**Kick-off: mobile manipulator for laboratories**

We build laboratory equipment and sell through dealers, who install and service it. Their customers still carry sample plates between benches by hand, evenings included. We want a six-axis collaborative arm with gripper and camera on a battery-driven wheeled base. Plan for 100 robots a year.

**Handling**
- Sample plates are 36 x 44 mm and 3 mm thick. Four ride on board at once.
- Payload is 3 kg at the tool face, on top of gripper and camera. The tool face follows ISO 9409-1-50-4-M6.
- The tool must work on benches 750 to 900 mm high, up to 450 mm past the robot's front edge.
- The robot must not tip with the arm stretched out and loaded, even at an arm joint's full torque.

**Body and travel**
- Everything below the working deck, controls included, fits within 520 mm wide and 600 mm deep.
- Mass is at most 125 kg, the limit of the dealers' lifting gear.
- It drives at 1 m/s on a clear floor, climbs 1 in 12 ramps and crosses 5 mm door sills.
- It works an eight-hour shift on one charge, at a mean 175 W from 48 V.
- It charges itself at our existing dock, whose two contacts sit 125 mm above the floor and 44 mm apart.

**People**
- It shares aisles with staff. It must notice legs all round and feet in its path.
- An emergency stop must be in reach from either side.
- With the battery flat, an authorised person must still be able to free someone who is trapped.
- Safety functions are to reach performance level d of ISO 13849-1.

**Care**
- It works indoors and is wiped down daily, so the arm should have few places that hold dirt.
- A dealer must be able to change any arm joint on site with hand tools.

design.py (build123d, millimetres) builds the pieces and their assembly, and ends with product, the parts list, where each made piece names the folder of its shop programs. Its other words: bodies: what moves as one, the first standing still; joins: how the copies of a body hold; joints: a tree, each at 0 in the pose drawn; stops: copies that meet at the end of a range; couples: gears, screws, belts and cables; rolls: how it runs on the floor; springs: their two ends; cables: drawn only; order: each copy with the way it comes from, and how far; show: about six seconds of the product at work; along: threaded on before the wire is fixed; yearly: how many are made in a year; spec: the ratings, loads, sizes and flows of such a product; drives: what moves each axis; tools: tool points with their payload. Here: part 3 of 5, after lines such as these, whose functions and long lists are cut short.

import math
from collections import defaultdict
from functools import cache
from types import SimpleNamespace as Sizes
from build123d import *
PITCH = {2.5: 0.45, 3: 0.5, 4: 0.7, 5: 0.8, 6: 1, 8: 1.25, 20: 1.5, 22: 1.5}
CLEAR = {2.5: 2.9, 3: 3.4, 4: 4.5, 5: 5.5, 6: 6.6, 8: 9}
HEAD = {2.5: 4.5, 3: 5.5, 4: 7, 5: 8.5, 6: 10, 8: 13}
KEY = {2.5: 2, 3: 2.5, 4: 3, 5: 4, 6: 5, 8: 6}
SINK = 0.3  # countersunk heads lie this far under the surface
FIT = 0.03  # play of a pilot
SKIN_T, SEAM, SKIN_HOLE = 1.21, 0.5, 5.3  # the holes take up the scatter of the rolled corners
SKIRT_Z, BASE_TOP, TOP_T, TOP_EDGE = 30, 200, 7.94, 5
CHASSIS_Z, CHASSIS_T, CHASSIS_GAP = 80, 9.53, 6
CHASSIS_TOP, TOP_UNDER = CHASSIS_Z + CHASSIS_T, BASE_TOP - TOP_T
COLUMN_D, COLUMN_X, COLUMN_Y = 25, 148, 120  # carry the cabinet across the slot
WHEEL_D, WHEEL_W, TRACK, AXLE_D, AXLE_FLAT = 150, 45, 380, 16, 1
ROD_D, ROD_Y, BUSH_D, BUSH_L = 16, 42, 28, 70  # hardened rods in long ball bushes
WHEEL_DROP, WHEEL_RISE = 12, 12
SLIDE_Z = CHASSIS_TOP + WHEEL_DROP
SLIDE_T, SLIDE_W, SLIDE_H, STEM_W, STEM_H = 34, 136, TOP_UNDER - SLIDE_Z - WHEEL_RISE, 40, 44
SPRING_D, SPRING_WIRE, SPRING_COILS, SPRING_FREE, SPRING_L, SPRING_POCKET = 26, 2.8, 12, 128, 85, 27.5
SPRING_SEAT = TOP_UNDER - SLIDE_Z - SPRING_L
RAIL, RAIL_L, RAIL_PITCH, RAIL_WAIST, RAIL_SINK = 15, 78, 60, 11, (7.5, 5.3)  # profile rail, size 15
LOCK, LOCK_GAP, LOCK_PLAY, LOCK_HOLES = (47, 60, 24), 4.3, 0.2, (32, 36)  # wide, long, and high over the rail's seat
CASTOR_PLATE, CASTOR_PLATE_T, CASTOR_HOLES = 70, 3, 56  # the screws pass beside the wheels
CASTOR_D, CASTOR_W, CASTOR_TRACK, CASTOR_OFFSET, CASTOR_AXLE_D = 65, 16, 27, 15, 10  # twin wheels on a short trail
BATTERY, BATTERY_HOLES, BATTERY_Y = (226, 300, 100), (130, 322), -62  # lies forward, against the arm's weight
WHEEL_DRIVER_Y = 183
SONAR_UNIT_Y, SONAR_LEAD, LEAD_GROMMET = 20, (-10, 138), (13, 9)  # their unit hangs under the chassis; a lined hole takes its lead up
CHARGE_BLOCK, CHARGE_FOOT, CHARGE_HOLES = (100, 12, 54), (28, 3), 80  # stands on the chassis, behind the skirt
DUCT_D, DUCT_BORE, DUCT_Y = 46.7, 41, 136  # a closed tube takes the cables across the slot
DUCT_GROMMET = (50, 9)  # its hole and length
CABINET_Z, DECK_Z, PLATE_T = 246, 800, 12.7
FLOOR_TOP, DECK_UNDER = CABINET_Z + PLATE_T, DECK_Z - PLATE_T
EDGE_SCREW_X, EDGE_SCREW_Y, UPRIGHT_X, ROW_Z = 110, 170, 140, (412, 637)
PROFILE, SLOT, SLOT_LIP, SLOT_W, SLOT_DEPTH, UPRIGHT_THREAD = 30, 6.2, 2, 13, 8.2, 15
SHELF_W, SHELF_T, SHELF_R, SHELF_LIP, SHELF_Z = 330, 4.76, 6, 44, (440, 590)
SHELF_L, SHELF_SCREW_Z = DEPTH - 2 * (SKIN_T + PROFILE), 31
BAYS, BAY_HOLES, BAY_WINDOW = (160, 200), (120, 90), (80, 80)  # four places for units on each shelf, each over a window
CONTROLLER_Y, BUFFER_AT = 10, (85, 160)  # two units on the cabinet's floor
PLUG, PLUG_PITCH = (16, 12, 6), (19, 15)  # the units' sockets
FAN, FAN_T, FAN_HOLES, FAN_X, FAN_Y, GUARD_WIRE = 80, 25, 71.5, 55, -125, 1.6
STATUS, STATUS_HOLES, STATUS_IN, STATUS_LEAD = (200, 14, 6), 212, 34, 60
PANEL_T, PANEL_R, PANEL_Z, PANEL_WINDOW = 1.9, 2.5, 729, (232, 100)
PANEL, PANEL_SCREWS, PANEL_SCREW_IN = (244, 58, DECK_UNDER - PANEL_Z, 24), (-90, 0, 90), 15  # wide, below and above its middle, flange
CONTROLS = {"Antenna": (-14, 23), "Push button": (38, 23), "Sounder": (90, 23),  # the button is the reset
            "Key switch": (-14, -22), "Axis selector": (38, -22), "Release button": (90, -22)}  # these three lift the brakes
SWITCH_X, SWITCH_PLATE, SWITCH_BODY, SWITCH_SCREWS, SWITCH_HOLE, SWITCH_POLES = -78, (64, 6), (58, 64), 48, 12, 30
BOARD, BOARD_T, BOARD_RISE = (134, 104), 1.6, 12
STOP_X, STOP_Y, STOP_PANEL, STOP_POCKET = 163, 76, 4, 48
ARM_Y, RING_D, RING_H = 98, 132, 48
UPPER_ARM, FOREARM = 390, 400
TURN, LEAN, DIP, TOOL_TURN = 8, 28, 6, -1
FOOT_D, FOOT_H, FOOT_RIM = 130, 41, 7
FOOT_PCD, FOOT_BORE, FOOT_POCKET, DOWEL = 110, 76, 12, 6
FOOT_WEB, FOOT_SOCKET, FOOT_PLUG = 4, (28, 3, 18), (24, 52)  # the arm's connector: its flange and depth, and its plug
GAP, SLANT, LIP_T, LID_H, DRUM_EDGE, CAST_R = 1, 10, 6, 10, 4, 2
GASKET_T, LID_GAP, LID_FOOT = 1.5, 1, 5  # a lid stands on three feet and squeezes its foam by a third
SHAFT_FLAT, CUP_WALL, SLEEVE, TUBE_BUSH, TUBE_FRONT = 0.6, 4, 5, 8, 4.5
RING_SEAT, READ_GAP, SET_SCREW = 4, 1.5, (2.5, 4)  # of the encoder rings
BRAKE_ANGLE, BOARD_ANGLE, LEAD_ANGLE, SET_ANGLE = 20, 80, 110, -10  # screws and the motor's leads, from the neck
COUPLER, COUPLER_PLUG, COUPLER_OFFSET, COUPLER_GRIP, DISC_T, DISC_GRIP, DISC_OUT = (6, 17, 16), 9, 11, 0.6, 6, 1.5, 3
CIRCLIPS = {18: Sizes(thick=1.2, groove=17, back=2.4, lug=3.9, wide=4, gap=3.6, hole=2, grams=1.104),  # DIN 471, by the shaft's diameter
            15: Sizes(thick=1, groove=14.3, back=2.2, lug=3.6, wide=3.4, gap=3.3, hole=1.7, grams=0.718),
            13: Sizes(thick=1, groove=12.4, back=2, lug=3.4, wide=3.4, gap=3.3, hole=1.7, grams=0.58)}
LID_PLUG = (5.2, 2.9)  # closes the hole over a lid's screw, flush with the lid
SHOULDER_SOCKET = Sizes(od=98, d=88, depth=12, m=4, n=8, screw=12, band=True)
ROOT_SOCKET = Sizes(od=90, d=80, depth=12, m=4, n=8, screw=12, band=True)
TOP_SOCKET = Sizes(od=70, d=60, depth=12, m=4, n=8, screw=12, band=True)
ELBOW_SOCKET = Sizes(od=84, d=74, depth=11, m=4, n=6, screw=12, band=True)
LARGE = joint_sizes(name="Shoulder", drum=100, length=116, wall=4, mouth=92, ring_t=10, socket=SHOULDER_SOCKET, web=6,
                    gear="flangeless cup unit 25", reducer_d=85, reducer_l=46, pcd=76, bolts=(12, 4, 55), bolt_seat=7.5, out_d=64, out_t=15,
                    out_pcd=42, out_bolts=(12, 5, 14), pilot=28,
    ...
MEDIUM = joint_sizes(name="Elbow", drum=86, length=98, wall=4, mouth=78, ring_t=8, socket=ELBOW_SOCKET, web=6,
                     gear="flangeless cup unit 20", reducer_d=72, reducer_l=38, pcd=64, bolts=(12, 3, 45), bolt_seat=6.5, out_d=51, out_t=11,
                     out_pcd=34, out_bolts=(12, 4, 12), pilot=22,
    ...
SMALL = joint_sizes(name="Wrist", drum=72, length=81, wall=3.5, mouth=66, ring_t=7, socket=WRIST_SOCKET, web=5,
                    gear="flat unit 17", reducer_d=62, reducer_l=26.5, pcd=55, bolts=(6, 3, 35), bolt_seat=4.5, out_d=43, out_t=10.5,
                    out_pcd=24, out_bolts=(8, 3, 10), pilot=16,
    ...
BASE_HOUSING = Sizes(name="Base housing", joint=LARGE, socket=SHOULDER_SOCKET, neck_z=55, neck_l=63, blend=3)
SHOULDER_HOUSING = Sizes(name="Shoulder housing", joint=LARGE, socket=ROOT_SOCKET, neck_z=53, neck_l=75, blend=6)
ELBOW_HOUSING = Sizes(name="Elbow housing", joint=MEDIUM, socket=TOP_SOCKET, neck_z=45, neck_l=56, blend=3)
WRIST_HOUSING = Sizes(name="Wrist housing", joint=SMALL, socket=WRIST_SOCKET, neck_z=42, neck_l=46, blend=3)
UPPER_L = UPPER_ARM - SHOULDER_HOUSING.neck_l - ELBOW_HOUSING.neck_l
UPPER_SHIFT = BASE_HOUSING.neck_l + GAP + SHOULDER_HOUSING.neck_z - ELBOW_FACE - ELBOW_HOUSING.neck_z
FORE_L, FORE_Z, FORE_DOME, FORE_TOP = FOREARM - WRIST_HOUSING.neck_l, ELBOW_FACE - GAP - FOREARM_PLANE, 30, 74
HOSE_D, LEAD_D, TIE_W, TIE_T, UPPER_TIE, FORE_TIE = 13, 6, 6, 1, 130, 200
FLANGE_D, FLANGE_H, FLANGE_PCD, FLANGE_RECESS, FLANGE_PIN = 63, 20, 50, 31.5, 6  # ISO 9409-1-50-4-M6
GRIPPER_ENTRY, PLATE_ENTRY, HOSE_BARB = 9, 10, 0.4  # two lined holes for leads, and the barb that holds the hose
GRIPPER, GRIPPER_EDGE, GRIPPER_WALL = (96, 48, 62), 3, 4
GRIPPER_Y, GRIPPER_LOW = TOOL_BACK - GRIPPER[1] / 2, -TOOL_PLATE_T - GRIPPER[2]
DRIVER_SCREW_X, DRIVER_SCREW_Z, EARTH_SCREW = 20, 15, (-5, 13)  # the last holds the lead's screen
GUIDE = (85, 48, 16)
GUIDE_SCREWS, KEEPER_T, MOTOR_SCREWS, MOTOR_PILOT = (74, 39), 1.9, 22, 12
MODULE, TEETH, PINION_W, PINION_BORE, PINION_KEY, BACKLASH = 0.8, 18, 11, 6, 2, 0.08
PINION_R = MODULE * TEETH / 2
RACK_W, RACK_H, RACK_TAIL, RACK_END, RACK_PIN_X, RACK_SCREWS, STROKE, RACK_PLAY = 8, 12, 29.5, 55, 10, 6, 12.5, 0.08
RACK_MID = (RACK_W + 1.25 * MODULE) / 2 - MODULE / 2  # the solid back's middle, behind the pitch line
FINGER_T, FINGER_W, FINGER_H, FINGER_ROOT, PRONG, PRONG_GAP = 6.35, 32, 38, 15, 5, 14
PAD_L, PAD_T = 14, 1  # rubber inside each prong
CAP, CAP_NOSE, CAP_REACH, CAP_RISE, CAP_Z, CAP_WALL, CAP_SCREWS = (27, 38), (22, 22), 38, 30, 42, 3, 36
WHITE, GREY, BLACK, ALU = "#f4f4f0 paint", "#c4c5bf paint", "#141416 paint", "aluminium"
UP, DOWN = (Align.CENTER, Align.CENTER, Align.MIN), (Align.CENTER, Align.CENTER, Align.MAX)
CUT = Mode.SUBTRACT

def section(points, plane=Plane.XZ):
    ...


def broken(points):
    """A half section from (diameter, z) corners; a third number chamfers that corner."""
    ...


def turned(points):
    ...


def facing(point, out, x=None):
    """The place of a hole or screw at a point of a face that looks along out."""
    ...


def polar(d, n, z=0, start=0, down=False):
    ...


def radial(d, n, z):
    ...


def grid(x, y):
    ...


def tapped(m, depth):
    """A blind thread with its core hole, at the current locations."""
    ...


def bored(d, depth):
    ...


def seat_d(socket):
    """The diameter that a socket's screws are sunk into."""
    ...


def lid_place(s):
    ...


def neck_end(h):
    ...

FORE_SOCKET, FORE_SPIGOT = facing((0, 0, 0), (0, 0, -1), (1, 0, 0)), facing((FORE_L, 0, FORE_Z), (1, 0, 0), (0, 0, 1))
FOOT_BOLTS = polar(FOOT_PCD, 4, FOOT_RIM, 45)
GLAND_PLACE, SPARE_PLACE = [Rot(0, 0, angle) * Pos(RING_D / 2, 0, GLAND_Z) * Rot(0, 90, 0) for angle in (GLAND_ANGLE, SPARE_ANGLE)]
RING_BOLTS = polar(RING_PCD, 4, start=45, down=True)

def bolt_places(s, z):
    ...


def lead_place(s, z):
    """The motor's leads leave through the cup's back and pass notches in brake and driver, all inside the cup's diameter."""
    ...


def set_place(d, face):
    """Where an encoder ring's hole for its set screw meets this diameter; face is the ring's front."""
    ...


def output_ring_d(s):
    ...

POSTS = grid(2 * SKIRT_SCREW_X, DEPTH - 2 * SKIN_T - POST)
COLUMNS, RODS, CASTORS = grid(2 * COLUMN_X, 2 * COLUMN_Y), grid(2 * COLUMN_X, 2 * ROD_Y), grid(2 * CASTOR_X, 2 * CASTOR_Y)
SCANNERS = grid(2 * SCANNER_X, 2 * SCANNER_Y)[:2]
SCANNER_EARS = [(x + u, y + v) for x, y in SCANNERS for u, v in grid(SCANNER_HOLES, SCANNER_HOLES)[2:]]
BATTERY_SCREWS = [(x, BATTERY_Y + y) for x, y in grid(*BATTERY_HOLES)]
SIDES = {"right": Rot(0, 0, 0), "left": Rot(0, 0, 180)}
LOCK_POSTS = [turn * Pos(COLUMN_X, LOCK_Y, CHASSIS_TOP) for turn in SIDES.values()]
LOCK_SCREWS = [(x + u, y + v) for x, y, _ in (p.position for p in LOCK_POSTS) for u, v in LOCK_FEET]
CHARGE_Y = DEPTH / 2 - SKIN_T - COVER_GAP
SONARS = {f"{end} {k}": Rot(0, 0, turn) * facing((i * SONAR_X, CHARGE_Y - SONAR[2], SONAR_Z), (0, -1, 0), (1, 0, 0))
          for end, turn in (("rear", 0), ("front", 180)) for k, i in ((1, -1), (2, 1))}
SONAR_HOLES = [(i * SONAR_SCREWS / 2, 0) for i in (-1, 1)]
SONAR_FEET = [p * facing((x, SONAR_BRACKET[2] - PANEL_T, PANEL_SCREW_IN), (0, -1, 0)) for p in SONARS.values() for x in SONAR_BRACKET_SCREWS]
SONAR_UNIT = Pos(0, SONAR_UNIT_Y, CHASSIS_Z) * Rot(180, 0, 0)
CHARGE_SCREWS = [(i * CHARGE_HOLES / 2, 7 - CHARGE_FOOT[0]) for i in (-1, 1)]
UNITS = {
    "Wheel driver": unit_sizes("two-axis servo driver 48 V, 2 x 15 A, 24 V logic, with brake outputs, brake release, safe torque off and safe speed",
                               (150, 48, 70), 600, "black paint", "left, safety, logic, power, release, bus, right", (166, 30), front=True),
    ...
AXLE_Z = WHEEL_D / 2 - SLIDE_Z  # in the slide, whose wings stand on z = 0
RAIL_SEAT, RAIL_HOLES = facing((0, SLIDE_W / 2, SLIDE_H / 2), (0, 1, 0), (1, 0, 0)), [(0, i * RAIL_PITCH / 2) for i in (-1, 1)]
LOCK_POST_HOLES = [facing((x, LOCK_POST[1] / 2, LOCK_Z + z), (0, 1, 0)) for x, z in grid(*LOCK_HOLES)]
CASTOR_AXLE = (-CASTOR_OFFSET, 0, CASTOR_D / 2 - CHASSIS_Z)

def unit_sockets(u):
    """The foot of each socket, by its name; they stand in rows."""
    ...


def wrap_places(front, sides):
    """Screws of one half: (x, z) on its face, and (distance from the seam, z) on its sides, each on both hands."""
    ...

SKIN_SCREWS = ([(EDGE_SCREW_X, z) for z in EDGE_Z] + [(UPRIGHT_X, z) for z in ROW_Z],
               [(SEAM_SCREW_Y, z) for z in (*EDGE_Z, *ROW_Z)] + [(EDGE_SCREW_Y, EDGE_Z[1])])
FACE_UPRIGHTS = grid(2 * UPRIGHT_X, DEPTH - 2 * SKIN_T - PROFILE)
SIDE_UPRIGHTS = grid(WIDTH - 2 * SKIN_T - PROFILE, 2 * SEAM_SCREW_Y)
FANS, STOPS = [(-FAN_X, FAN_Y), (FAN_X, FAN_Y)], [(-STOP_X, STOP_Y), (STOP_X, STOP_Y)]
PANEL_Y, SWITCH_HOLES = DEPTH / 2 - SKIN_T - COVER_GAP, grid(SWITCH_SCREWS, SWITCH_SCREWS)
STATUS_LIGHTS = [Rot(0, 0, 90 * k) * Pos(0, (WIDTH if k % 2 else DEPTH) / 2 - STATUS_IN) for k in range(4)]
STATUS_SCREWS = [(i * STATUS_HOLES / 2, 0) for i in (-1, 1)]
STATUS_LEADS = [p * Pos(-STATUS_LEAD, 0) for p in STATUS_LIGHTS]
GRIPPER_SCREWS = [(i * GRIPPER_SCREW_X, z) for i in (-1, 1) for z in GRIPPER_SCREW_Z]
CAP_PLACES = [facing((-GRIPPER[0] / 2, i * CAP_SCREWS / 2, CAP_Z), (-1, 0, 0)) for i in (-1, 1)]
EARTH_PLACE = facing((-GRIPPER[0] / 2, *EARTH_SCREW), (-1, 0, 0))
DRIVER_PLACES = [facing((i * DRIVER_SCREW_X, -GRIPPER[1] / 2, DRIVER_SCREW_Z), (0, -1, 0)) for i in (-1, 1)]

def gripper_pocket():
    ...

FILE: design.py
def make_gripper_housing():
    """Open below, at z = 0."""
    with BuildPart() as box:
        with BuildSketch():
            RectangleRounded(*GRIPPER[:2], GRIPPER_EDGE)
        extrude(amount=GRIPPER[2])
        extrude(gripper_pocket(), amount=GRIPPER[2] - GRIPPER_WALL, mode=CUT)
        with Locations(*[facing((x, y, 0), (0, 0, -1)) for x, y in grid(*GUIDE_SCREWS)]):
            tapped(3, 8)
        with Locations(*[facing((x, GRIPPER[1] / 2, z - GRIPPER_LOW), (0, 1, 0)) for x, z in GRIPPER_SCREWS]):
            tapped(4, 7.2)
        with Locations(*CAP_PLACES):
            tapped(3, 6.8)
        with Locations(*DRIVER_PLACES):
            bored(CLEAR[3], GRIPPER_WALL + 1)
        with Locations(EARTH_PLACE):
            bored(4, GRIPPER_WALL + 1)
        with Locations(facing((-GRIPPER[0] / 2, 0, CAP_Z), (-1, 0, 0))):  # the gripper's lead
            bored(GRIPPER_ENTRY, GRIPPER_WALL + 2)
    return box.part


def cap_body(wall):
    with BuildPart() as body:
        for (x, y), rise, z in ((CAP, 0, 0), (CAP_NOSE, CAP_RISE * (1 - wall / CAP_REACH), CAP_REACH - wall)):
            with BuildSketch(Plane((0, -rise, z))):
                RectangleRounded(x - 2 * wall, y - 3 * wall, 7 - wall)
        loft()
    return body.part


def make_cable_cap():
    """Its flange lies on z = 0; the hose enters its raised nose."""
    with BuildPart() as cap:
        with BuildSketch():
            RectangleRounded(CAP_SCREWS + 10, CAP[1] + 2, 6)
        extrude(amount=4)
        add(cap_body(0))
        add(cap_body(CAP_WALL), mode=CUT)
        with Locations((0, 1 - CAP_RISE, CAP_REACH)):
            mouth, barb = HOSE_D + 0.6, HOSE_D - 2 * HOSE_BARB  # a rib of the hose snaps behind it; the hose is drawn plain
            add(turned(broken([(0, 1), (mouth, 1), (mouth, -1), (barb, -CAP_WALL), (barb, -CAP_WALL - 1), (0, -CAP_WALL - 1)])), mode=CUT)
        with GridLocations(CAP_SCREWS, 0, 2, 1):
            Hole(CLEAR[3] / 2)
    return cap.part


CHANNEL = (PINION_R - MODULE - 0.15, PINION_R - MODULE + RACK_W + RACK_PLAY)  # its two sides, from the middle
PINION_ROOM = 30


def make_rack_guide():
    """Its top, at z = 0, closes the housing and carries the motor."""
    deep = RACK_H + RACK_PLAY
    with BuildPart() as guide:
        Box(*GUIDE, align=DOWN)
        with Locations((0, 0, -GUIDE[2])):
            with GridLocations(0, sum(CHANNEL), 1, 2):
                Box(GUIDE[0], CHANNEL[1] - CHANNEL[0], deep, align=UP, mode=CUT)
            Box(PINION_ROOM, sum(CHANNEL), deep, align=UP, mode=CUT)
        Hole(MOTOR_PILOT / 2)
        with GridLocations(MOTOR_SCREWS, 0, 2, 1):
            Hole(CLEAR[2.5] / 2)
        with Locations(*grid(*GUIDE_SCREWS)):
            Hole(CLEAR[3] / 2)
    return guide.part


def make_keeper_plate():
    with BuildPart() as plate:
        with BuildSketch():
            RectangleRounded(*GUIDE[:2], 1.5)
            with Locations(*grid(*GUIDE_SCREWS)):
                Circle(CLEAR[3] / 2, mode=CUT)
            with Locations(*grid(-2 * RACK_PIN_X, 2 * (PINION_R + RACK_MID))[:2]):  # the racks' pins stop in these slots
                SlotOverall(2 * STROKE + 3, 3.6, mode=CUT)
        extrude(amount=KEEPER_T)
    return plate.part


def make_pinion():
    base, tip, root = PINION_R * math.cos(math.radians(20)), PINION_R + MODULE, PINION_R - 1.25 * MODULE
    involute = lambda r: math.tan(math.acos(min(base / r, 1))) - math.acos(min(base / r, 1))
    half = lambda r: (math.pi * MODULE / 2 - BACKLASH) / (2 * PINION_R) + involute(PINION_R) - involute(r)
    radii = [base + (tip - base) * k / 4 for k in range(5)]
    flank = [(r * math.cos(half(r)), r * math.sin(half(r))) for r in radii]
    foot = ((root - 0.3) * math.cos(half(base)), (root - 0.3) * math.sin(half(base)))
    with BuildSketch() as tooth:
        with BuildLine():
            for side in (-1, 1):
                Spline(*[(x, side * y) for x, y in flank])
            Line(flank[-1], (flank[-1][0], -flank[-1][1]))
            Polyline(flank[0], foot, (foot[0], -foot[1]), (flank[0][0], -flank[0][1]))
        make_face()
    with BuildPart() as pinion:
        with BuildSketch():
            Circle(root)
            with PolarLocations(0, TEETH):
                add(tooth.sketch)
            Circle(PINION_BORE / 2, mode=CUT)
            Rectangle(PINION_BORE / 2 + 1, PINION_KEY, align=(Align.MIN, Align.CENTER), mode=CUT)  # DIN 6885 keyway
        extrude(amount=PINION_W)
    return pinion.part


RACK_TEETH = 8  # gaps to each side of the pinion as drawn


def make_jaw_rack():
    """The pitch line is the x axis; the teeth point to +y."""
    pitch, slope = math.pi * MODULE, math.tan(math.radians(20))
    gap = [(pitch / 4 - 1.25 * MODULE * slope, -1.25 * MODULE), (pitch / 4 + MODULE * slope, MODULE)]
    with BuildPart() as rack:
        with BuildSketch():
            Polygon((-RACK_TAIL, MODULE - RACK_W), (RACK_END, MODULE - RACK_W), (RACK_END, MODULE), (-RACK_TAIL, MODULE), align=None)
            with GridLocations(pitch, 0, 2 * RACK_TEETH, 1):
                Polygon(*gap, *[(-x, y) for x, y in gap[::-1]], align=None, mode=CUT)
        extrude(amount=RACK_H)
        with Locations(*[facing((RACK_END, -RACK_MID, (RACK_H + i * RACK_SCREWS) / 2), (1, 0, 0)) for i in (-1, 1)]):
            tapped(2.5, 6.5)
        with Locations(facing((RACK_PIN_X, -RACK_MID, 0), (0, 0, -1))):
            bored(2.98, RACK_H)
    return rack.part


FINGER_HOLES = [(-PINION_R - RACK_MID, -(RACK_H + i * RACK_SCREWS) / 2) for i in (-1, 1)]


def make_finger():
    """Flat: a fork of two slim prongs, hanging from y = 0."""
    half, gap = FINGER_W / 2, PRONG_GAP / 2
    with BuildPart() as finger:
        with BuildSketch() as outline:
            side = [(half, 1), (half, -FINGER_ROOT), (gap + PRONG, -FINGER_H), (gap, -FINGER_H), (gap, -FINGER_ROOT - 2)]
            Polygon(*[(-x, y) for x, y in side], *side[::-1], align=None)
            fillet(outline.vertices().filter_by(lambda v: abs(v.X) < gap + 1 and v.Y > -FINGER_H + 1), 4)
        extrude(amount=FINGER_T)
        with Locations(*FINGER_HOLES):
            Hole(CLEAR[2.5] / 2)
    return finger.part


def make_finger_pad():
    with BuildPart() as pad:
        with BuildSketch():
            RectangleRounded(PRONG, PAD_L, 1)
        extrude(amount=PAD_T)
    return pad.part


def make_gripper_motor():
    with BuildPart() as motor:
        revolve(section(broken([(6.1, -2), (MOTOR_PILOT - FIT, -2), (MOTOR_PILOT - FIT, 0), (28, 0), (28, 24), (26, 24), (26, 56, 1), (0, 56),
                                (0, 8.1), (6.1, 8.1)])), Axis.Z)
        with Locations(*polar(MOTOR_SCREWS, 2, down=True)):
            bored(2.5, 5.5)
    return motor.part


def make_gripper_motor_shaft():
    with BuildPart() as axle:
        revolve(section(broken([(0, -15.5), (PINION_BORE - FIT, -15.5, 0.3), (PINION_BORE - FIT, 8), (0, 8)])), Axis.Z)
        with Locations((0, 0, -10)):
            Box(PINION_BORE / 2 + 0.9, PINION_KEY - 0.02, 9, align=(Align.MIN, Align.CENTER, Align.CENTER))
    return axle.part


def make_gripper_driver():
    """0 is the face of its two threaded spacers."""
    with BuildPart() as board:
        with Locations((0, 12, -3)):
            Box(46, 36, BOARD_T, align=DOWN)
        with Locations((0, 16, -3)):
            Box(18, 18, 2, align=UP)
        with GridLocations(2 * DRIVER_SCREW_X, 0, 2, 1):
            Cylinder(2.8, 3, align=DOWN)
            Hole(1.5)
    return board.part


# ---------------------------------------------------------------- Standard screws and pins
@cache
def screw(standard, m, length):
    shank = [(0, -length), (m / 2 - 0.12 * m, -length), (m / 2, 0.12 * m - length)]
    top, key = {"ISO4762": (m, KEY[m]), "ISO7380": (0.55 * m, 0.64 * m), "ISO10642": (0, 0.64 * m), "ISO4026": (0, m / 2)}[standard]
    head = {"ISO4762": [(m / 2, 0), (HEAD[m] / 2, 0), (HEAD[m] / 2, 0.9 * m), (HEAD[m] / 2 - 0.1 * m, m)],
            "ISO7380": [(m / 2, 0), (0.95 * m, 0), (0.95 * m, 0.1 * m), (0.75 * m, 0.38 * m), (0.42 * m, top)],
            "ISO10642": [(m / 2, -0.62 * m), (1.12 * m, 0)], "ISO4026": [(m / 2, 0)]}[standard]
    with BuildPart() as piece:
        revolve(section([*shank, *head, (0, top)]), Axis.Z)
        with BuildSketch(Plane.XY.offset(top)):
            RegularPolygon(key / 2, 6, major_radius=False)
        extrude(amount=-0.45 * m, mode=CUT)
    return piece.part


def pin(d, length):
    return turned(broken([(0, 0), (d, 0, 0.1 * d), (d, length, 0.1 * d), (0, length)]))


# ---------------------------------------------------------------- Where each copy stands, what it moves with, and when it goes in
X, Y, Z = Vector(1, 0, 0), Vector(0, 1, 0), Vector(0, 0, 1)
places, bodies, pieces = defaultdict(list), defaultdict(list, base=[]), {}
joins, joints, couples, drives, stops, springs, order = [], [], [], [], [], [], []
AL, CAST, SHEET_AL = "aluminium 6061-T6", "aluminium A356", "aluminium 5052-H32"


def made(name, material, finish, **more):
    pieces[name] = {"folder": name.lower().replace(" ", "_"), "material": material, "finish": finish, **more}


def bought(name, what, material, finish, grams, **more):
    pieces[name] = {"bought": what, "material": material, "finish": finish, "grams": grams, **more}


def xyz(v):
    return [round(c, 4) for c in v]


def point(place, *p):
    return (place * Pos(*p)).position


def axis_of(place):
    return Plane(place).z_dir


def threads(m, spots, depth, male=False):
    return [{"male": male, "d": m, "pitch": PITCH[m], "from": xyz(p.position), "to": xyz(point(p, 0, 0, -depth))} for p in spots]


def fit(piece, place, body="base"):
    places[piece].append(place)
    bodies[body].append(name := f"{piece}-{len(places[piece])}")
    return name


def put(names, way=None, travel=150):
    return {"put": [names] if isinstance(names, str) else list(names), **({"from": xyz(way), "travel": travel} if way else {})}


def group(name, steps, way, travel=150):
    return [{"group": name, "steps": steps}, put("@" + name, way, travel)]


SCREW_NAMES = {"ISO4762": "Cap screw", "ISO7380": "Button screw", "ISO10642": "Countersunk screw", "ISO4026": "Set screw"}


def screws(standard, m, length, spots, body="base", travel=None, painted=False, locked=True):
    """Fits a screw at each spot, and gives the steps that put them in. Thread lock is left off where it would crack a clear plastic."""
    piece, ways = f"{'Painted screw' if painted else SCREW_NAMES[standard]} M{m}x{length}{', thread lock' * locked}", defaultdict(list)
    pieces[piece] = {"bought": f"{standard} M{m}x{length}", "finish": WHITE if painted else "blackened steel" if standard == "ISO7380" else "steel"}
    for p in spots:
        ways[tuple(xyz(axis_of(p)))].append(fit(piece, p * Pos(0, 0, -SINK * (standard == "ISO10642")), body))
    return [put(names, Vector(way), travel or length + 12) for way, names in ways.items()]


def on_top(spots, z):
    return [Pos(x, y, z) for x, y in spots]


def from_below(spots, z):
    return [Pos(x, y, z) * Rot(180, 0, 0) for x, y in spots]


def hinge(name, on, moves, at, axis, limits=None):
    joints.append({"name": name, "type": "hinge", "on": on, "moves": moves, "at": xyz(at), "axis": xyz(axis),
                   **({"range": limits} if limits else {})})


def slide(name, on, moves, at, axis, limits):
    joints.append({"name": name, "type": "slide", "on": on, "moves": moves, "at": xyz(at), "axis": xyz(axis), "range": limits})


def line(name, hole, length, place, holder, body="base"):
    """Presses a grommet into a hole of holder, and gives that step."""
    bought(name, f"push-in rubber grommet for a {hole} mm hole, {length} long", "rubber EPDM", "black rubber", round(hole * length / 100, 1))
    grommets[name] = (hole, length)
    joins.append([copy := fit(name, place, body), holder, "press"])
    return put(copy, axis_of(place), length + 10)


sockets, grommets = {}, {}


def unit(name, place):
    """Screws a cased unit down, a heavy one at all four corners, and gives those steps."""
    u = UNITS[name]
    bought(name, u.what, "aluminium", u.finish, u.grams)
    sockets[name] = {plug: point(place * p, 0, 0, PLUG[2]) for plug, p in unit_sockets(u).items()}
    spots = [place * p for p in on_top(grid(*u.holes)[:4 if u.grams > 1000 else 2], 2)]
    return [put(fit(name, place), axis_of(place), 110), *screws("ISO4762", 4, 8, spots, travel=110)]


# ---- Base
made("Chassis plate", "mild steel S235", "black paint")
made("Base top plate", AL, GREY)
made("Base post", AL, ALU)
made("Column", "free-cutting steel 11SMnPb30", "blackened steel")
made("Guide rod", "hardened shaft steel", "steel")
made("Wheel slide", AL, ALU)
made("Wheel spring", "spring steel", "steel")
made("Front skirt", "steel DC01", GREY)
made("Rear skirt", "steel DC01", GREY)
made("Skirt strap", "mild steel S235", "zinc steel")
made("Lock post", AL, ALU)
made("Sensor bracket", "steel DC01", "black paint")
CASTOR = "twin-wheel swivel castor for guided vehicles, top plate 70 x 70, 2 x 65 x 16 polyurethane on ball bearings, 100 kg"
HUB = "brushless hub motor 150 mm, 48 V 200 W, 12 N m, with encoder, power-off brake 8 N m and antistatic tyre"
bought("Castor plate", CASTOR, "zinc steel", "zinc steel", 220)
bought("Castor fork", CASTOR, "zinc steel", "zinc steel", 190)
bought("Castor wheel", CASTOR, "aluminium with polyurethane tyre", "grey rubber", 85)
bought("Hub motor stator", HUB, "steel", "steel", 1500)
bought("Hub motor wheel", HUB, "aluminium with polyurethane tyre", "dark grey rubber", 1600)
bought("Slide bush", f"linear ball bush {ROD_D} x {BUSH_D} x {BUSH_L}, long, 1230 N", "bearing steel", "ground steel", 145)
bought("Laser scanner", "safety laser scanner 270 degrees, 20 m, 24 V 4 W", "PC", "black plastic", 260)
bought("Charging contacts", "charging contact block with foot, two copper pads, 60 V 20 A", "PA6 with copper", "copper", 180)
bought("Battery", "lithium iron phosphate battery 48 V 30 Ah with protection board, thermistor, charge gauge on CAN, 40 A fuse, "
       "output switch with precharge and enable input, and diode-blocked charge socket", "steel case", "dark blue paint", 12000)
bought("Lock rail", f"profile rail, size {RAIL}, {RAIL_L} long", "bearing steel", "ground steel", 105)
bought("Suspension lock", f"electric clamp for a size {RAIL} profile rail, 24 V, 600 N, bistable, signals open and closed", "steel and aluminium",
       "blackened steel", 300, threads=threads(4, on_top(grid(*LOCK_HOLES), LOCK[2]), 10))
bought("Ultrasonic sensor", "ultrasonic safety sensor, field 2.5 m long and 0.8 m wide, fed by its evaluation unit", "PBT-GF30", "black plastic", 15,
       threads=threads(3, on_top(SONAR_HOLES, 0), 7.5))

order.append(put(fit("Chassis plate", Pos(0, 0, CHASSIS_Z))))
wheels = []
for k, (x, y) in enumerate(CASTORS, 1):
    at = Pos(x, y, CHASSIS_Z) * Rot(0, 0, -90)
    fork, twins = f"castor fork {k}", {f"castor wheel {2 * k - j}": (j - 0.5) * CASTOR_TRACK for j in (1, 0)}
    rollers = [fit("Castor wheel", at * facing(CASTOR_AXLE, (0, 1, 0)) * Pos(0, 0, z), wheel) for wheel, z in twins.items()]
    order.append(put([fit("Castor plate", at), fit("Castor fork", at, fork), *rollers], -Z, 90))
    order += screws("ISO4762", 6, 12, [at * p for p in from_below(grid(CASTOR_HOLES, CASTOR_HOLES), -CASTOR_PLATE_T)])
    hinge(f"castor swivel {k}", "base", fork, at.position, Z)
    for wheel, roller in zip(twins, rollers):
        hinge(wheel, fork, wheel, point(at, *CASTOR_AXLE), X)
        wheels.append([wheel, roller])
for (side, turn), post in zip(SIDES.items(), LOCK_POSTS):
    at, carrier = turn * Pos(COLUMN_X, 0, SLIDE_Z), f"{side} suspension"
    hub = turn * Pos(TRACK / 2, 0, WHEEL_D / 2) * Rot(0, 90, 0)
    block, motor = fit("Wheel slide", at, carrier), [fit("Hub motor stator", hub, carrier), fit("Hub motor wheel", hub, f"{side} wheel")]
    bushes = [fit("Slide bush", at * Pos(0, y, SLIDE_H - BUSH_L), carrier) for y in (-ROD_Y, ROD_Y)]
    coil = fit("Wheel spring", at * Pos(0, 0, SPRING_SEAT), carrier)
    rods = [fit("Guide rod", at * Pos(0, y, -WHEEL_DROP)) for y in (-ROD_Y, ROD_Y)]
    grubs = screws("ISO4026", 6, 10, [at * p for p in from_below([(-8, 0), (8, 0)], AXLE_Z - AXLE_D / 2 + AXLE_FLAT - 10)], carrier)
    seat = at * RAIL_SEAT
    rail = [put(fit("Lock rail", seat, carrier), axis_of(seat), 20),
            *screws("ISO4762", 4, 16, [seat * p for p in on_top(RAIL_HOLES, RAIL - RAIL_SINK[1])], carrier)]
    order += group(carrier, [put(block), put(bushes, Z, 80), *rail, put(motor, axis_of(hub), 50), *grubs, put(coil, Z, 100),
                             put(rods, Z, 110)], Z, 180)
    order += group(f"{side} lock", [put(fit("Lock post", post)), put(fit("Suspension lock", seat), -axis_of(seat), 20),
                                    *screws("ISO4762", 4, 20, [post * p for p in LOCK_POST_HOLES])], Z, 130)
    joins += [[b, block, "glue"] for b in bushes]
    springs.append({"copy": coil, "from": [carrier, xyz(point(at, 0, 0, SPRING_SEAT))], "to": ["base", xyz(point(at, 0, 0, SPRING_SEAT + SPRING_L))]})
    slide(carrier, "base", carrier, at.position, Z, [-WHEEL_DROP, WHEEL_RISE])  # it drops only over a dip in the floor
    stops += [{"joint": carrier, "at": -WHEEL_DROP, "between": [block, "Chassis plate-1"]},
              {"joint": carrier, "at": WHEEL_RISE, "between": [block, "Base top plate-1"]}]
    hinge(f"{side} wheel", carrier, f"{side} wheel", hub.position, X)
    drives.append({"joint": f"{side} wheel", "by": motor, "rated": 12, "peak": 30, "speed": 917, "brake": True})  # 1.2 m/s
    wheels.append([f"{side} wheel", motor[1]])
order += screws("ISO4762", 6, 20, from_below(RODS + LOCK_SCREWS, CHASSIS_Z))
order += unit("Ultrasonic unit", SONAR_UNIT)
order.append(line("Lead grommet", *LEAD_GROMMET, Pos(*SONAR_LEAD, CHASSIS_TOP), "Chassis plate-1"))
for name, at in SONARS.items():
    order += group(f"sensor {name}", [put(fit("Sensor bracket", at)), put(fit("Ultrasonic sensor", at), -axis_of(at), 20),
                                      *screws("ISO7380", 3, 8, [at * p for p in on_top(SONAR_HOLES, PANEL_T)])], -Z, 70)
order += screws("ISO4762", 4, 8, SONAR_FEET)
order.append(put([fit("Base post", Pos(x, y, CHASSIS_TOP) * Rot(0, 0, 180 * (y > 0))) for x, y in POSTS], Z))
order += screws("ISO4762", 6, 20, from_below(POSTS, CHASSIS_Z))
order.append(put([fit("Column", p) for p in on_top(COLUMNS, CHASSIS_TOP)], Z))
order += screws("ISO4762", 8, 25, from_below(COLUMNS, CHASSIS_Z))
order.append(put(fit("Battery", Pos(0, BATTERY_Y, CHASSIS_TOP)), Z, 180))
order += screws("ISO4762", 6, 12, on_top(BATTERY_SCREWS, CHASSIS_TOP + 2), travel=130)
CONTACTS = Pos(0, CHARGE_Y, CHASSIS_TOP)
order.append(put(fit("Charging contacts", CONTACTS), Z, 110))
order += screws("ISO4762", 4, 12, [CONTACTS * p for p in on_top(CHARGE_SCREWS, CHARGE_FOOT[1])], travel=70)
order += unit("Wheel driver", Pos(0, WHEEL_DRIVER_Y, CHASSIS_TOP))
order += group("base top",
               [put(fit("Base top plate", Pos(0, 0, BASE_TOP))), line("Base grommet", *DUCT_GROMMET, Pos(0, DUCT_Y, BASE_TOP), "Base top plate-1"),
                put([fit("Laser scanner", p) for p in on_top(SCANNERS, TOP_UNDER)], -Z, 70),
                *screws("ISO4762", 4, 10, from_below(SCANNER_EARS, TOP_UNDER - 3), locked=False)], Z, 100)
order += screws("ISO10642", 6, 16, on_top([(x, y - math.copysign(1.5, y)) for x, y in POSTS] + RODS, BASE_TOP))

# ---- Cabinet
made("Cabinet floor", AL, "black paint")
made("Deck", AL, "#a9a9a6 anodised aluminium")
made("Upright", "aluminium 6063-T6", ALU)
made("Shelf", SHEET_AL, ALU)
made("Front skin", "steel DC01", GREY)
made("Rear skin", "steel DC01", GREY)
made("Service panel", "steel DC01", GREY)
made("Duct", "PA12", "black plastic")
made("Power board", "FR4", "green")
made("Foot ring", AL, BLACK)
made("Tray", SHEET_AL, ALU)
made("Nest", "PA12", "black plastic")
made("Carrier", "PA12", "light grey plastic")
STOP = "emergency stop switch with tall mushroom head 40 mm, for a 22 mm hole, pull to release, 2 NC"
SWITCH = "switch-disconnector 60 V DC 63 A for panel mounting, padlockable, with two auxiliary contacts that make late and break early"
bought("Slot nut", "T-slot nut for profile, slot 6, M4, drop-in with ball, steel", "mild steel", "zinc steel", 6.8,
       threads=threads(4, [Pos(0, 0, 0.9)], 5.9))
bought("Board standoff", "hexagon standoff M4 x 12, male and female", "brass", "nickel", 4,
       threads=threads(4, [Pos(0, 0, BOARD_RISE)], 9) + threads(4, [Pos(0, 0, 0)], 6, True))
bought("Fan", "axial fan 80 x 80 x 25, 12 V 2 W, 64 m3/h", "PBT-GF30", "black plastic", 80)
bought("Fan guard", "wire finger guard for an 80 mm fan", "mild steel", "blackened steel", 16)
bought("Emergency stop body", STOP, "PA6", "black plastic", 14, threads=threads(22, [Pos(0, 0, -0.5)], 12.5, True))
bought("Emergency stop head", STOP, "PA6", "#e81c24 plastic", 14)
bought("Emergency stop nut", STOP, "PA6", "grey plastic", 4, threads=threads(22, [Pos(0, 0, 0)], 6))
bought("Emergency stop contacts", STOP, "PA6", "grey plastic", 28)
bought("Main switch", SWITCH, "PA6", "grey plastic", 210, threads=threads(4, on_top(SWITCH_HOLES, -PANEL_T), 10))
bought("Main switch plate", SWITCH, "PA6", "grey plastic", 22)
bought("Main switch knob", SWITCH, "PA6", "black plastic", 18)
ANTENNA = "Wi-Fi puck antenna for a 22 mm hole, 2.4 and 5 GHz"
bought("Antenna", ANTENNA, "ABS", "black plastic", 40, threads=threads(22, [Pos(0, 0, -0.5)], 11.5, True))
bought("Antenna nut", ANTENNA, "PA6", "grey plastic", 4, threads=threads(22, [Pos(0, 0, 0)], 6))
SOUNDER = "sounder for a 22 mm hole, 24 V 0.5 W, 85 dB"
bought("Sounder", SOUNDER, "PA6", "black plastic", 25, threads=threads(22, [Pos(0, 0, -0.5)], 11.5, True))
bought("Sounder nut", SOUNDER, "PA6", "grey plastic", 4, threads=threads(22, [Pos(0, 0, 0)], 6))
OPERATORS = {  # what is bought, and the name, material, finish and grams of its moving part
    "Push button": ("push button for a 22 mm hole, momentary, flush, lit by an LED, 2 NO, 24 V 6 A", "cap", "PC", "blue plastic", 2.5),
    "Release button": ("push button for a 22 mm hole, momentary, sunk in a full shroud, 2 NO, 24 V 6 A", "cap", "PC", "yellow plastic", 2.5),
    "Key switch": ("key switch for a 22 mm hole, three positions, key free in the middle only, 2 NO and 2 NC, 24 V 6 A",
                   "lock", "brass", "nickel", 30),
    "Axis selector": ("selector switch for a 22 mm hole, one pole, six positions, 24 V 6 A", "knob", "PA6", "black plastic", 6)}
for name, (what, moving, *make) in OPERATORS.items():
    bought(f"{name} body", what, "PA6", "black plastic", 12, threads=threads(22, [Pos(0, 0, -0.5)], 12.5, True))
    bought(f"{name} {moving}", what, *make)
    bought(f"{name} nut", what, "PA6", "grey plastic", 4, threads=threads(22, [Pos(0, 0, 0)], 6))
    bought(f"{name} contacts", what, "PA6", "grey plastic", 28)
bought("Status light", f"LED signal light bar {STATUS[0]} mm, red, amber and green, 24 V 1 W", "PC", "white plastic", 25)
bought("Blanking plug", "blanking plug M20", "PA6", "black plastic", 5, threads=threads(20, [Pos(0, 0, 0)], 8, True))
bought("Hose gland", "conduit gland M20 for 13 mm hose", "PA6", "black plastic", 14, threads=threads(20, [Pos(0, 0, 0)], 10, True))
bought("Thumb screw", "knurled thumb screw DIN 464 M4 x 10", "stainless steel 303", "steel", 8, threads=threads(4, [Pos(0, 0, 0)], 10, True))
bought("Sample", "sample plate 36 x 44", "PS", "#e8e21c plastic", 5, prop=True)
pieces["Dowel"] = {"bought": f"ISO2338 {DOWEL}x14"}

skin_spots = [[Rot(0, 0, turn) * p for side in wrap_places(*SKIN_SCREWS) for p in side] for turn in (0, 180)]

shelf_spots = [[facing((x, math.copysign(SHELF_L / 2, y), z + SHELF_SCREW_Z), (0, -y, 0), Z) for x, y in FACE_UPRIGHTS] for z in SHELF_Z]
nut_spots = [facing(point(p, 0, 0, -SKIN_T), axis_of(p), Z) for half in skin_spots for p in half if round(p.position.Z) in ROW_Z]
order += group("cabinet frame",
               [put(fit("Cabinet floor", Pos(0, 0, CABINET_Z))), put([fit("Fan guard", p) for p in on_top(FANS, CABINET_Z)], -Z, 20),
                *screws("ISO7380", 4, 8, from_below([(x + u, y + v) for x, y in FANS for u, v in grid(FAN_HOLES, FAN_HOLES)[2:]],
                                                    CABINET_Z - GUARD_WIRE)),
                put([fit("Status light", Pos(0, 0, CABINET_Z) * p) for p in STATUS_LIGHTS], -Z, 20),
                *screws("ISO7380", 4, 8, [p * q for p in STATUS_LIGHTS for q in from_below(STATUS_SCREWS, CABINET_Z - 2)], locked=False),
                *[line("Lead grommet", *LEAD_GROMMET, Pos(0, 0, FLOOR_TOP) * p, "Cabinet floor-1") for p in STATUS_LEADS],
                put([fit("Upright", p) for p in on_top(FACE_UPRIGHTS + SIDE_UPRIGHTS, FLOOR_TOP)], Z, 60),
                *screws("ISO10642", 6, 25, from_below(FACE_UPRIGHTS + SIDE_UPRIGHTS, CABINET_Z))], Z, 80)
order += screws("ISO4762", 8, 25, on_top(COLUMNS, FLOOR_TOP))
order.append(put([fit("Fan", p) for p in on_top(FANS, FLOOR_TOP)], Z))
order += screws("ISO4762", 4, 35, on_top([(x + u, y + v) for x, y in FANS for u, v in grid(FAN_HOLES, FAN_HOLES)[:2]], FLOOR_TOP + FAN_T))
order.append(put(duct := fit("Duct", Pos(0, DUCT_Y, FLOOR_TOP)), Z, 80))
joins.append([duct, "Base grommet-1", "press"])
order += unit("Arm controller", Pos(0, CONTROLLER_Y, FLOOR_TOP)) + unit("Buffer", Pos(*BUFFER_AT, FLOOR_TOP))
for z, spots, names, rows in zip(SHELF_Z, shelf_spots,
                                 (["Converter 12 V", "Contactor", "Converter 24 V"], ["Computer", "Safety controller", "Router", "Light driver"]),
                                 ROW_Z):
    nuts = [fit("Slot nut", p * Pos(0, 0, -SLOT_LIP)) for p in spots + [p for p in nut_spots if round(p.position.Z) == rows]]
    order += [put(nuts, Z, DECK_Z - min(z, rows)), put(fit("Shelf", Pos(0, 0, z)), Z, DECK_Z - z)]
    order += screws("ISO4762", 4, 12, [p * Pos(0, 0, SHELF_T) for p in spots])
    for name, (x, y) in zip(names, grid(*BAYS)):
        order += unit(name, Pos(x, y, z + SHELF_T))
    if len(names) < 4:
        BOARD_PLACE = Pos(*grid(*BAYS)[3], z + SHELF_T + BOARD_RISE)
        order.append(put([fit("Board standoff", BOARD_PLACE * p) for p in on_top(grid(*BAY_HOLES), -BOARD_RISE)], Z, 60))
        order.append(put(fit("Power board", BOARD_PLACE), Z, 80))
        order += screws("ISO4762", 4, 8, [BOARD_PLACE * p for p in on_top(grid(*BAY_HOLES), BOARD_T)])

RING = Pos(0, ARM_Y, DECK_Z)
dowels = [fit("Dowel", RING * p) for p in polar(FOOT_PCD, 2, RING_H - 9)]
deck = [put(fit("Deck", Pos(0, 0, DECK_UNDER))), put(fit("Foot ring", RING), Z, 60),
        *screws("ISO4762", 8, 25, [RING * Pos(0, 0, -PLATE_T) * p for p in RING_BOLTS]),
        put(dowels, Z, 30), put(fit("Hose gland", RING * GLAND_PLACE), axis_of(GLAND_PLACE), 40),
        put(fit("Blanking plug", RING * SPARE_PLACE), axis_of(SPARE_PLACE), 20)]
joins += [[d, "Foot ring-1", "press"] for d in dowels]
for k, at in enumerate(on_top(STOPS, DECK_Z), 1):
    deck += [put([fit("Emergency stop body", at), fit("Emergency stop head", at, f"stop button {k}")], Z, 40),
             put(fit("Emergency stop nut", at * Pos(0, 0, -STOP_PANEL)), -Z, 40),
             put(fit("Emergency stop contacts", at), -Z, 40)]
    slide(f"stop button {k}", "base", f"stop button {k}", at.position, -Z, [0, 5])
ISOLATOR = facing((SWITCH_X, PANEL_Y, PANEL_Z), Y, X)
control = {name: facing((x, PANEL_Y, PANEL_Z + z), Y, X) for name, (x, z) in CONTROLS.items()}
deck.append(put(fit("Service panel", facing((0, PANEL_Y, PANEL_Z), -Y, X)), -Z, 30))
deck += screws("ISO4762", 4, 8, from_below([(x, PANEL_Y - PANEL_SCREW_IN) for x in PANEL_SCREWS], DECK_UNDER - PANEL_T))
deck += [put(fit("Main switch", ISOLATOR), -Y, 30),
         put([fit("Main switch plate", ISOLATOR), fit("Main switch knob", ISOLATOR, "main switch")], Y, 30),
         *screws("ISO4762", 4, 16, [ISOLATOR * p for p in on_top(SWITCH_HOLES, SWITCH_PLATE[1])])]
hinge("main switch", "base", "main switch", ISOLATOR.position, Y, [0, 90])
for name, at in control.items():
    front = [fit(f"{name} body", at), fit(f"{name} {OPERATORS[name][1]}", at, name.lower())] if name in OPERATORS else fit(name, at)
    deck += [put(front, Y, 60), put(fit(f"{name} nut", at * Pos(0, 0, -PANEL_T)), -Y, 60)]
deck.append(put([fit(f"{name} contacts", control[name]) for name in OPERATORS], -Y, 30))
for name in ("Push button", "Release button"):
    slide(name.lower(), "base", name.lower(), control[name].position, -Y, [0, 4])
for name, limits in (("Key switch", [-60, 60]), ("Axis selector", [0, 300])):  # wheels, run, arm; J1 to J6
    hinge(name.lower(), "base", name.lower(), control[name].position, -Y, limits)
order += group("deck", deck, Z, 100)
order += screws("ISO10642", 6, 25, on_top(FACE_UPRIGHTS + SIDE_UPRIGHTS, DECK_Z))

# ---- Arm
bought("Lead sleeve", f"silicone lead sleeve {SLEEVE} x {CUP_WALL + 0.5}", "silicone", "black rubber", 0.1)
bought("Lid plug", f"silicone plug for a {LID_PLUG[0]} mm hole, {LID_PLUG[1]} long", "silicone", "#dcdcd8 rubber", 0.1)
made("Foot", AL, ALU)
made("Tool flange", AL, ALU)
made("Upper arm disc", "foam", "grey rubber")
made("Forearm disc", "foam", "grey rubber")
made("Root band", "silicone", "#dcdcd8 rubber")
made("Top band", "silicone", "#dcdcd8 rubber")
CONNECTOR = "keyed circular connector with locking ring, for a 22 mm hole, 2 contacts 60 V 25 A and 4 for signals"
bought("Arm socket", CONNECTOR, "brass", "nickel", 30, threads=threads(22, [Pos(0, 0, FOOT_SOCKET[2] - 4)], FOOT_SOCKET[2] - 4.5, True))
bought("Arm socket nut", CONNECTOR, "PA6", "grey plastic", 4, threads=threads(22, [Pos(0, 0, 0)], 6))
bought("Arm plug", CONNECTOR, "brass", "nickel", 45)
for name in ("Coupler socket", "Coupler plug"):
    bought(name, "keyed in-line connector, 2 contacts 60 V 15 A, 30 A peak, and 4 for signals", "PA6", "black plastic", 2.5)
for name in ("Base housing", "Shoulder housing", "Elbow housing", "Wrist housing", "Upper arm", "Forearm"):
    made(name, CAST, WHITE)
for s in (LARGE, MEDIUM, SMALL):
    n, g = s.name, s.grams
    for part, material, finish in (("motor cup", AL, ALU), ("adapter plate", AL, ALU), ("output flange", AL, ALU),
                                   ("motor shaft", "steel C45", "steel"), ("cable tube", "stainless steel 304", "steel"),
                                   ("lid", "PA12", "#e4e4de paint"), ("lid gasket", "foam", "grey rubber"), ("band", "silicone", "#dcdcd8 rubber")):
        made(f"{n} {part}", material, finish)
    gear = f"strain wave reducer, {s.gear}, {s.ratio} to 1, {s.gear_nm} N m, with crossed roller bearing"
    motor = f"frameless torque motor {s.motor} x {s.stack}, bore {s.rotor_bore}, {s.motor_nm} N m, 48 V, 4000 rpm"
    brake = f"spring-applied brake {s.brake_nm} N m, 24 V, hollow, {s.brake} x {s.brake_t}"
    bought(f"{n} reducer circular spline", gear, "alloy steel", "grey steel", g[0])
    bought(f"{n} reducer flexspline", gear, "alloy steel", "bright steel", g[1],
           threads=threads(s.out_bolts[1], polar(s.out_pcd, s.out_bolts[0], down=True), s.out_bolts[2] - s.web + 1.5))
    bought(f"{n} reducer wave generator", gear, "alloy steel", "bright steel", g[2])
    bought(f"{n} motor stator", motor, "laminated steel and copper", "copper", g[3])
    bought(f"{n} motor rotor", motor, "steel ring with neodymium magnets", "nickel", g[4])
    bought(f"{n} brake body", brake, "mild steel S235", "zinc steel", g[5],
           threads=threads(2.5, polar(s.brake_pcd, 3, s.brake_rear, BOARD_ANGLE), 5.5))
    bought(f"{n} brake disc", brake, "steel with linings", "black", round(g[5] / 7))
    c = CIRCLIPS[s.nose]
    bought(f"{n} circlip", f"shaft circlip DIN 471 {s.nose} x {c.thick}, groove {c.groove} x {c.thick + 0.1:g}", "spring steel",
           "blackened steel", c.grams)
    bought(f"{n} motor encoder ring", f"magnetic encoder ring {s.encoder}, bore {s.nose}, 17 bit", "mild steel S235", "black", round(s.encoder / 2),
           threads=threads(SET_SCREW[0], [set_place(s.encoder, s.encoder_front)], (s.encoder - s.nose) / 2))
    bought(f"{n} output encoder ring", f"magnetic encoder ring {output_ring_d(s)} on a cap for a {s.tube} mm tube, absolute 19 bit", "aluminium",
           "black", 4, threads=threads(SET_SCREW[0], [set_place(output_ring_d(s), s.output_ring)], (output_ring_d(s) - s.tube) / 2))
    bought(f"{n} servo driver",
           f"ring servo driver 48 V {s.amps} A, {2 * s.amps} A peak, CAN, 24 V logic, safe torque off, encoder read heads, brake output, {s.supply}",
           "FR4", "green", g[6])
    bought(f"{n} tube bush", f"composite bush {s.tube} x {s.shaft_bore} x {TUBE_BUSH}, PTFE lined", "steel with bronze and PTFE", "grey steel", 2)
    bought(f"{n} shaft seal", f"shaft seal {s.shaft} x {s.seal[0]} x {s.seal[1]}", "rubber NBR", "black rubber", 2)
    pieces[f"{n} bearing inner ring"] = pieces[f"{n} bearing outer ring"] = {"bought": f"BEARING {s.bearing_no}"}

lids = []  # these go on last, when the harness is threaded and plugged in


def build_joint(name, h, at, body, other, clock, limits, last=False):
    """One joint at its place: housing and drive on body, the output on other. Gives its steps, but adds the lid's to lids."""
    s, n, rotor_body = h.joint, h.joint.name, f"{name} rotor"
    back, out, lid_at = axis_of(at), facing(at.position, axis_of(at), clock), at * lid_place(h.joint)
    fixed = lambda part: fit(f"{n} {part}", at, body)
    spinning = lambda part: fit(f"{n} {part}", at, rotor_body)
    driven = lambda part: fit(f"{n} {part}", out, other)
    case, sleeve = fit(h.name, at, body), fit("Lead sleeve", at * lead_place(s, s.brake_front), body)
    cup, plate, coil, seal = map(fixed, ("motor cup", "adapter plate", "motor stator", "shaft seal"))
    spline, brake, board = map(fixed, ("reducer circular spline", "brake body", "servo driver"))
    axle, magnets, cam, disc, fast, steady = map(spinning, ("motor shaft", "motor rotor", "reducer wave generator", "brake disc",
                                                            "motor encoder ring", "tube bush"))
    clip = fit(f"{n} circlip", at * Pos(0, 0, s.cam_front - CIRCLIPS[s.nose].thick) * Rot(0, 0, 90), rotor_body)  # its gap lies over the flat
    flange = fit("Tool flange", out, other) if last else driven("output flange")
    flex, tube, slow = driven("reducer flexspline"), driven("cable tube"), fit(f"{n} output encoder ring", at, other)
    front, rear = [[fit(f"{n} bearing inner ring", at * Pos(0, 0, z), rotor_body), fit(f"{n} bearing outer ring", at * Pos(0, 0, z), body)]
                   for z in (s.front_bearing, s.rear_bearing)]
    bonded = [(coil, cup), (magnets, axle), (front[1], plate), (tube, flex)]  # no bond has to be broken to take the joint apart
    pressed = [(sleeve, cup), (seal, plate), (steady, axle), (front[0], axle), (rear[0], axle)]
    joins.extend([[*pair, "glue"] for pair in bonded] + [[*pair, "press"] for pair in pressed] + [[clip, axle, "snap"]])

    parent, child, sense = (other, body, 1) if name in ("J1", "J2") else (body, other, -1)
    hinge(name, parent, child, at.position, back, limits)
    hinge(rotor_body, body, rotor_body, at.position, back)
    couples.append({"follows": rotor_body, "drive": name, "ratio": sense * s.ratio, "between": [cam, flex], "unit": True})
    drives.append({"joint": name, "by": [coil, magnets], "rated": s.rated, "peak": s.peak, "speed": 180, "brake": True})

    # The drive is built, plugged and tried on the bench, and goes into the housing as one cartridge.
    far, reach = s.length + 30, 2 * SET_SCREW[1]
    drive = [put(cup), put(sleeve, back, 12), put(coil, -back, 60)]
    drive += group(f"{name} shaft", [put(axle), put(steady, back, 20), put(magnets, -back, 60), put(front, -back, 40), put(rear, back, 40)], -back,
                   far)
    drive += group(f"{name} adapter", [put(plate), put(seal, -back, 15)], -back, 50)
    drive += [put(cam, -back, 20), put(clip, -back, 10), put([brake, disc], back, 30)]
    drive += screws("ISO4762", 2.5, s.brake_screw, [at * p for p in polar(s.brake_pcd, 3, s.brake_seat, BRAKE_ANGLE)], body)
    drive += [put(fast, back, 15), *screws("ISO4026", *SET_SCREW, [at * set_place(s.nose - FIT + reach, s.encoder_front)], rotor_body)]
    drive += [put(board, back, 20), *screws("ISO4762", 2.5, 12, [at * p for p in polar(s.brake_pcd, 3, s.board_top, BOARD_ANGLE)], body)]
    drive += group(f"{name} reducer", [put([spline, flex]), put(tube, back, 60)], -back, far)
    drive += [put(slow, back, 20), *screws("ISO4026", *SET_SCREW, [at * set_place(s.tube + reach, s.output_ring)], other)]
    steps = [put(case), *group(f"{name} drive", drive, -back, far)]
    steps += screws("ISO4762", *s.bolts[1:], [at * p for p in bolt_places(s, s.bolt_seat)], body)
    steps.append(put(flange, -back, 20))
    steps += screws("ISO4762", *s.out_bolts[1:], [out * p for p in polar(s.out_pcd, s.out_bolts[0], -s.web, down=True)], other, 32)
    if not last:
        steps.append(line(f"{n} grommet", s.liner, s.web + 3, out * Pos(0, 0, -s.web) * Rot(180, 0, 0), flange, other))
    lids.append(put(fit(f"{n} lid gasket", lid_at, body), axis_of(lid_at), 20))
    lids.append(put(cover := fit(f"{n} lid", lid_at * Pos(0, 0, LID_GAP), body), axis_of(lid_at), 20))
    lids.extend(screws("ISO4762", 2.5, 10, [lid_at * p for p in polar(s.lid_pcd, 3, LID_GAP + 3.5, 60)], body, painted=True))
    plugs = [fit("Lid plug", lid_at * p, body) for p in polar(s.lid_pcd, 3, LID_GAP + 6.1, 60)]  # just over the screws' heads
    lids.append(put(plugs, axis_of(lid_at), 15))
    joins.extend([[p, cover, "press"] for p in plugs])
    return steps


def lock(socket, end, body, band=None):
    """The radial screws of a socket, and the band that is stretched over them."""
    steps = screws("ISO10642", socket.m, socket.screw, [end * p for p in radial(seat_d(socket), socket.n, -socket.depth / 2)], body, painted=not band)
    if band:  # a closed ring, slipped over the link beforehand and stretched into its seat now
        steps.append({"put": [fit(f"{band} band", end * Pos(0, 0, -socket.depth), body)], "in_place": "opened"})
    return steps


def coupler_place(h):
    """In the end of the link that a housing's neck goes over: +z leads to the motor, +x to the lid."""
    return facing((h.neck_l - DISC_OUT, 0, h.neck_z), (-1, 0, 0), (0, 0, 1))


def coupler(at, link):
    """Pushes a disc with its socket into a link's end, and plugs in the next joint's short lead."""
    body, way = link.lower(), axis_of(at)
    disc = fit(f"{link} disc", at, body)
    socket, plug = [fit(name, at * Pos(COUPLER_OFFSET, 0), body) for name in ("Coupler socket", "Coupler plug")]
    joins.extend([[disc, f"{link}-1", "press"], [socket, disc, "press"]])
    return [*group(f"{body} coupler", [put(disc), put(socket, -way, 20)], way, 40), put(plug, way, 30)]


U, V = X.rotate(Axis.Z, TURN), Y.rotate(Axis.Z, TURN)  # along the shoulder's axis, and to the arm's back
RISE = V * math.sin(math.radians(LEAN)) + Z * math.cos(math.radians(LEAN))
REACH = -V * math.cos(math.radians(DIP)) - Z * math.sin(math.radians(DIP))
FOOT = RING * Pos(0, 0, RING_H)
WRIST_STEP = WRIST_HOUSING.neck_l + GAP
J1 = facing(point(FOOT, 0, 0, FOOT_H + GAP), Z, -U)
J2 = facing(point(J1, BASE_HOUSING.neck_l + GAP, 0, BASE_HOUSING.neck_z), -U, RISE)
UPPER = facing(point(J2, SHOULDER_HOUSING.neck_l, 0, SHOULDER_HOUSING.neck_z), RISE, U)
J3 = facing(point(UPPER, UPPER_SHIFT + ELBOW_HOUSING.neck_z, 0, UPPER_L + ELBOW_HOUSING.neck_l), -U, -RISE)
FORE = facing(point(J3, 0, 0, -GAP), U, REACH)
J4 = facing(point(FORE, FOREARM, 0, FORE_Z - WRIST_HOUSING.neck_z), U, -REACH)
J5 = facing(point(J4, 0, 0, -WRIST_STEP) - V * WRIST_HOUSING.neck_z, V, U)
J6 = facing(point(J5, 0, 0, -WRIST_STEP) - Z * WRIST_HOUSING.neck_z, Z, V)
TOOL = Pos(point(J6, 0, 0, -FLANGE_H)) * Rot(0, 0, TOOL_TURN)
ELBOW_BEND = 90 + LEAN + DIP

# The ranges are the controller's limits; within them it also keeps the arm off itself, the deck and the cabinet.
# The arm may leave the space over the deck only while both suspension locks signal closed. Stretched out with 3 kg, it then leaves the base
# 92 N m behind, 94 to the side and 120 in front before it tilts; J2's motor takes at most 56 of that. The arm controller's safety functions
# hold the tool to 1 m/s, J2 to 140 N m, and J1 to the 40 N m that the wheel brakes bear, also in a halt.
# The wheels run only with the locks open and the tool over the deck, at 0.3 m/s. They get 1.2 m/s only forward, with the arm folded, the
# gripper empty and the fields of scanner and ultrasonic sensors clear. A full stop then puts 87 N m on castors that stay down to 115;
# were the castors stopped dead, 37 J would be left of the 42 J that it takes to overturn the robot.
order += group("foot", [put(fit("Foot", FOOT)), put(fit("Arm socket", FOOT), -Z, 30),
                        put(fit("Arm socket nut", FOOT * Pos(0, 0, FOOT_WEB + 6)), Z, 50), put(fit("Arm plug", FOOT), -Z, 20)], Z, 80)
order += screws("ISO4762", 6, 16, [FOOT * p for p in FOOT_BOLTS], travel=50)
order += group("J1", build_joint("J1", BASE_HOUSING, J1, "shoulder", "base", X, [-175 - TURN, 175 - TURN]), Z, 60)
order += lock(SHOULDER_SOCKET, FOOT * Pos(0, 0, FOOT_H), "base", "Shoulder")
order += group("J2", build_joint("J2", SHOULDER_HOUSING, J2, "upper arm", "shoulder", Z, [-175 - LEAN, 175 - LEAN]), -U, 60)
order += lock(SHOULDER_SOCKET, J1 * neck_end(BASE_HOUSING), "shoulder", "Shoulder")
order.append(put(fit("Upper arm", UPPER, "upper arm"), RISE, 60))
order += lock(ROOT_SOCKET, J2 * neck_end(SHOULDER_HOUSING), "upper arm", "Root")
order += coupler(J3 * coupler_place(ELBOW_HOUSING), "Upper arm")
order += group("J3", build_joint("J3", ELBOW_HOUSING, J3, "upper arm", "forearm", REACH, [ELBOW_BEND - 156, ELBOW_BEND + 156]), RISE, 60)
order += lock(TOP_SOCKET, J3 * neck_end(ELBOW_HOUSING), "upper arm", "Top")
order.append(put(fit("Forearm", FORE, "forearm"), U, 60))
order += lock(ELBOW_SOCKET, FORE * FORE_SOCKET, "forearm", "Elbow")
order += coupler(J4 * coupler_place(WRIST_HOUSING), "Forearm")
order += group("J4", build_joint("J4", WRIST_HOUSING, J4, "forearm", "wrist 1", V, [-175, 175]), REACH, 60)
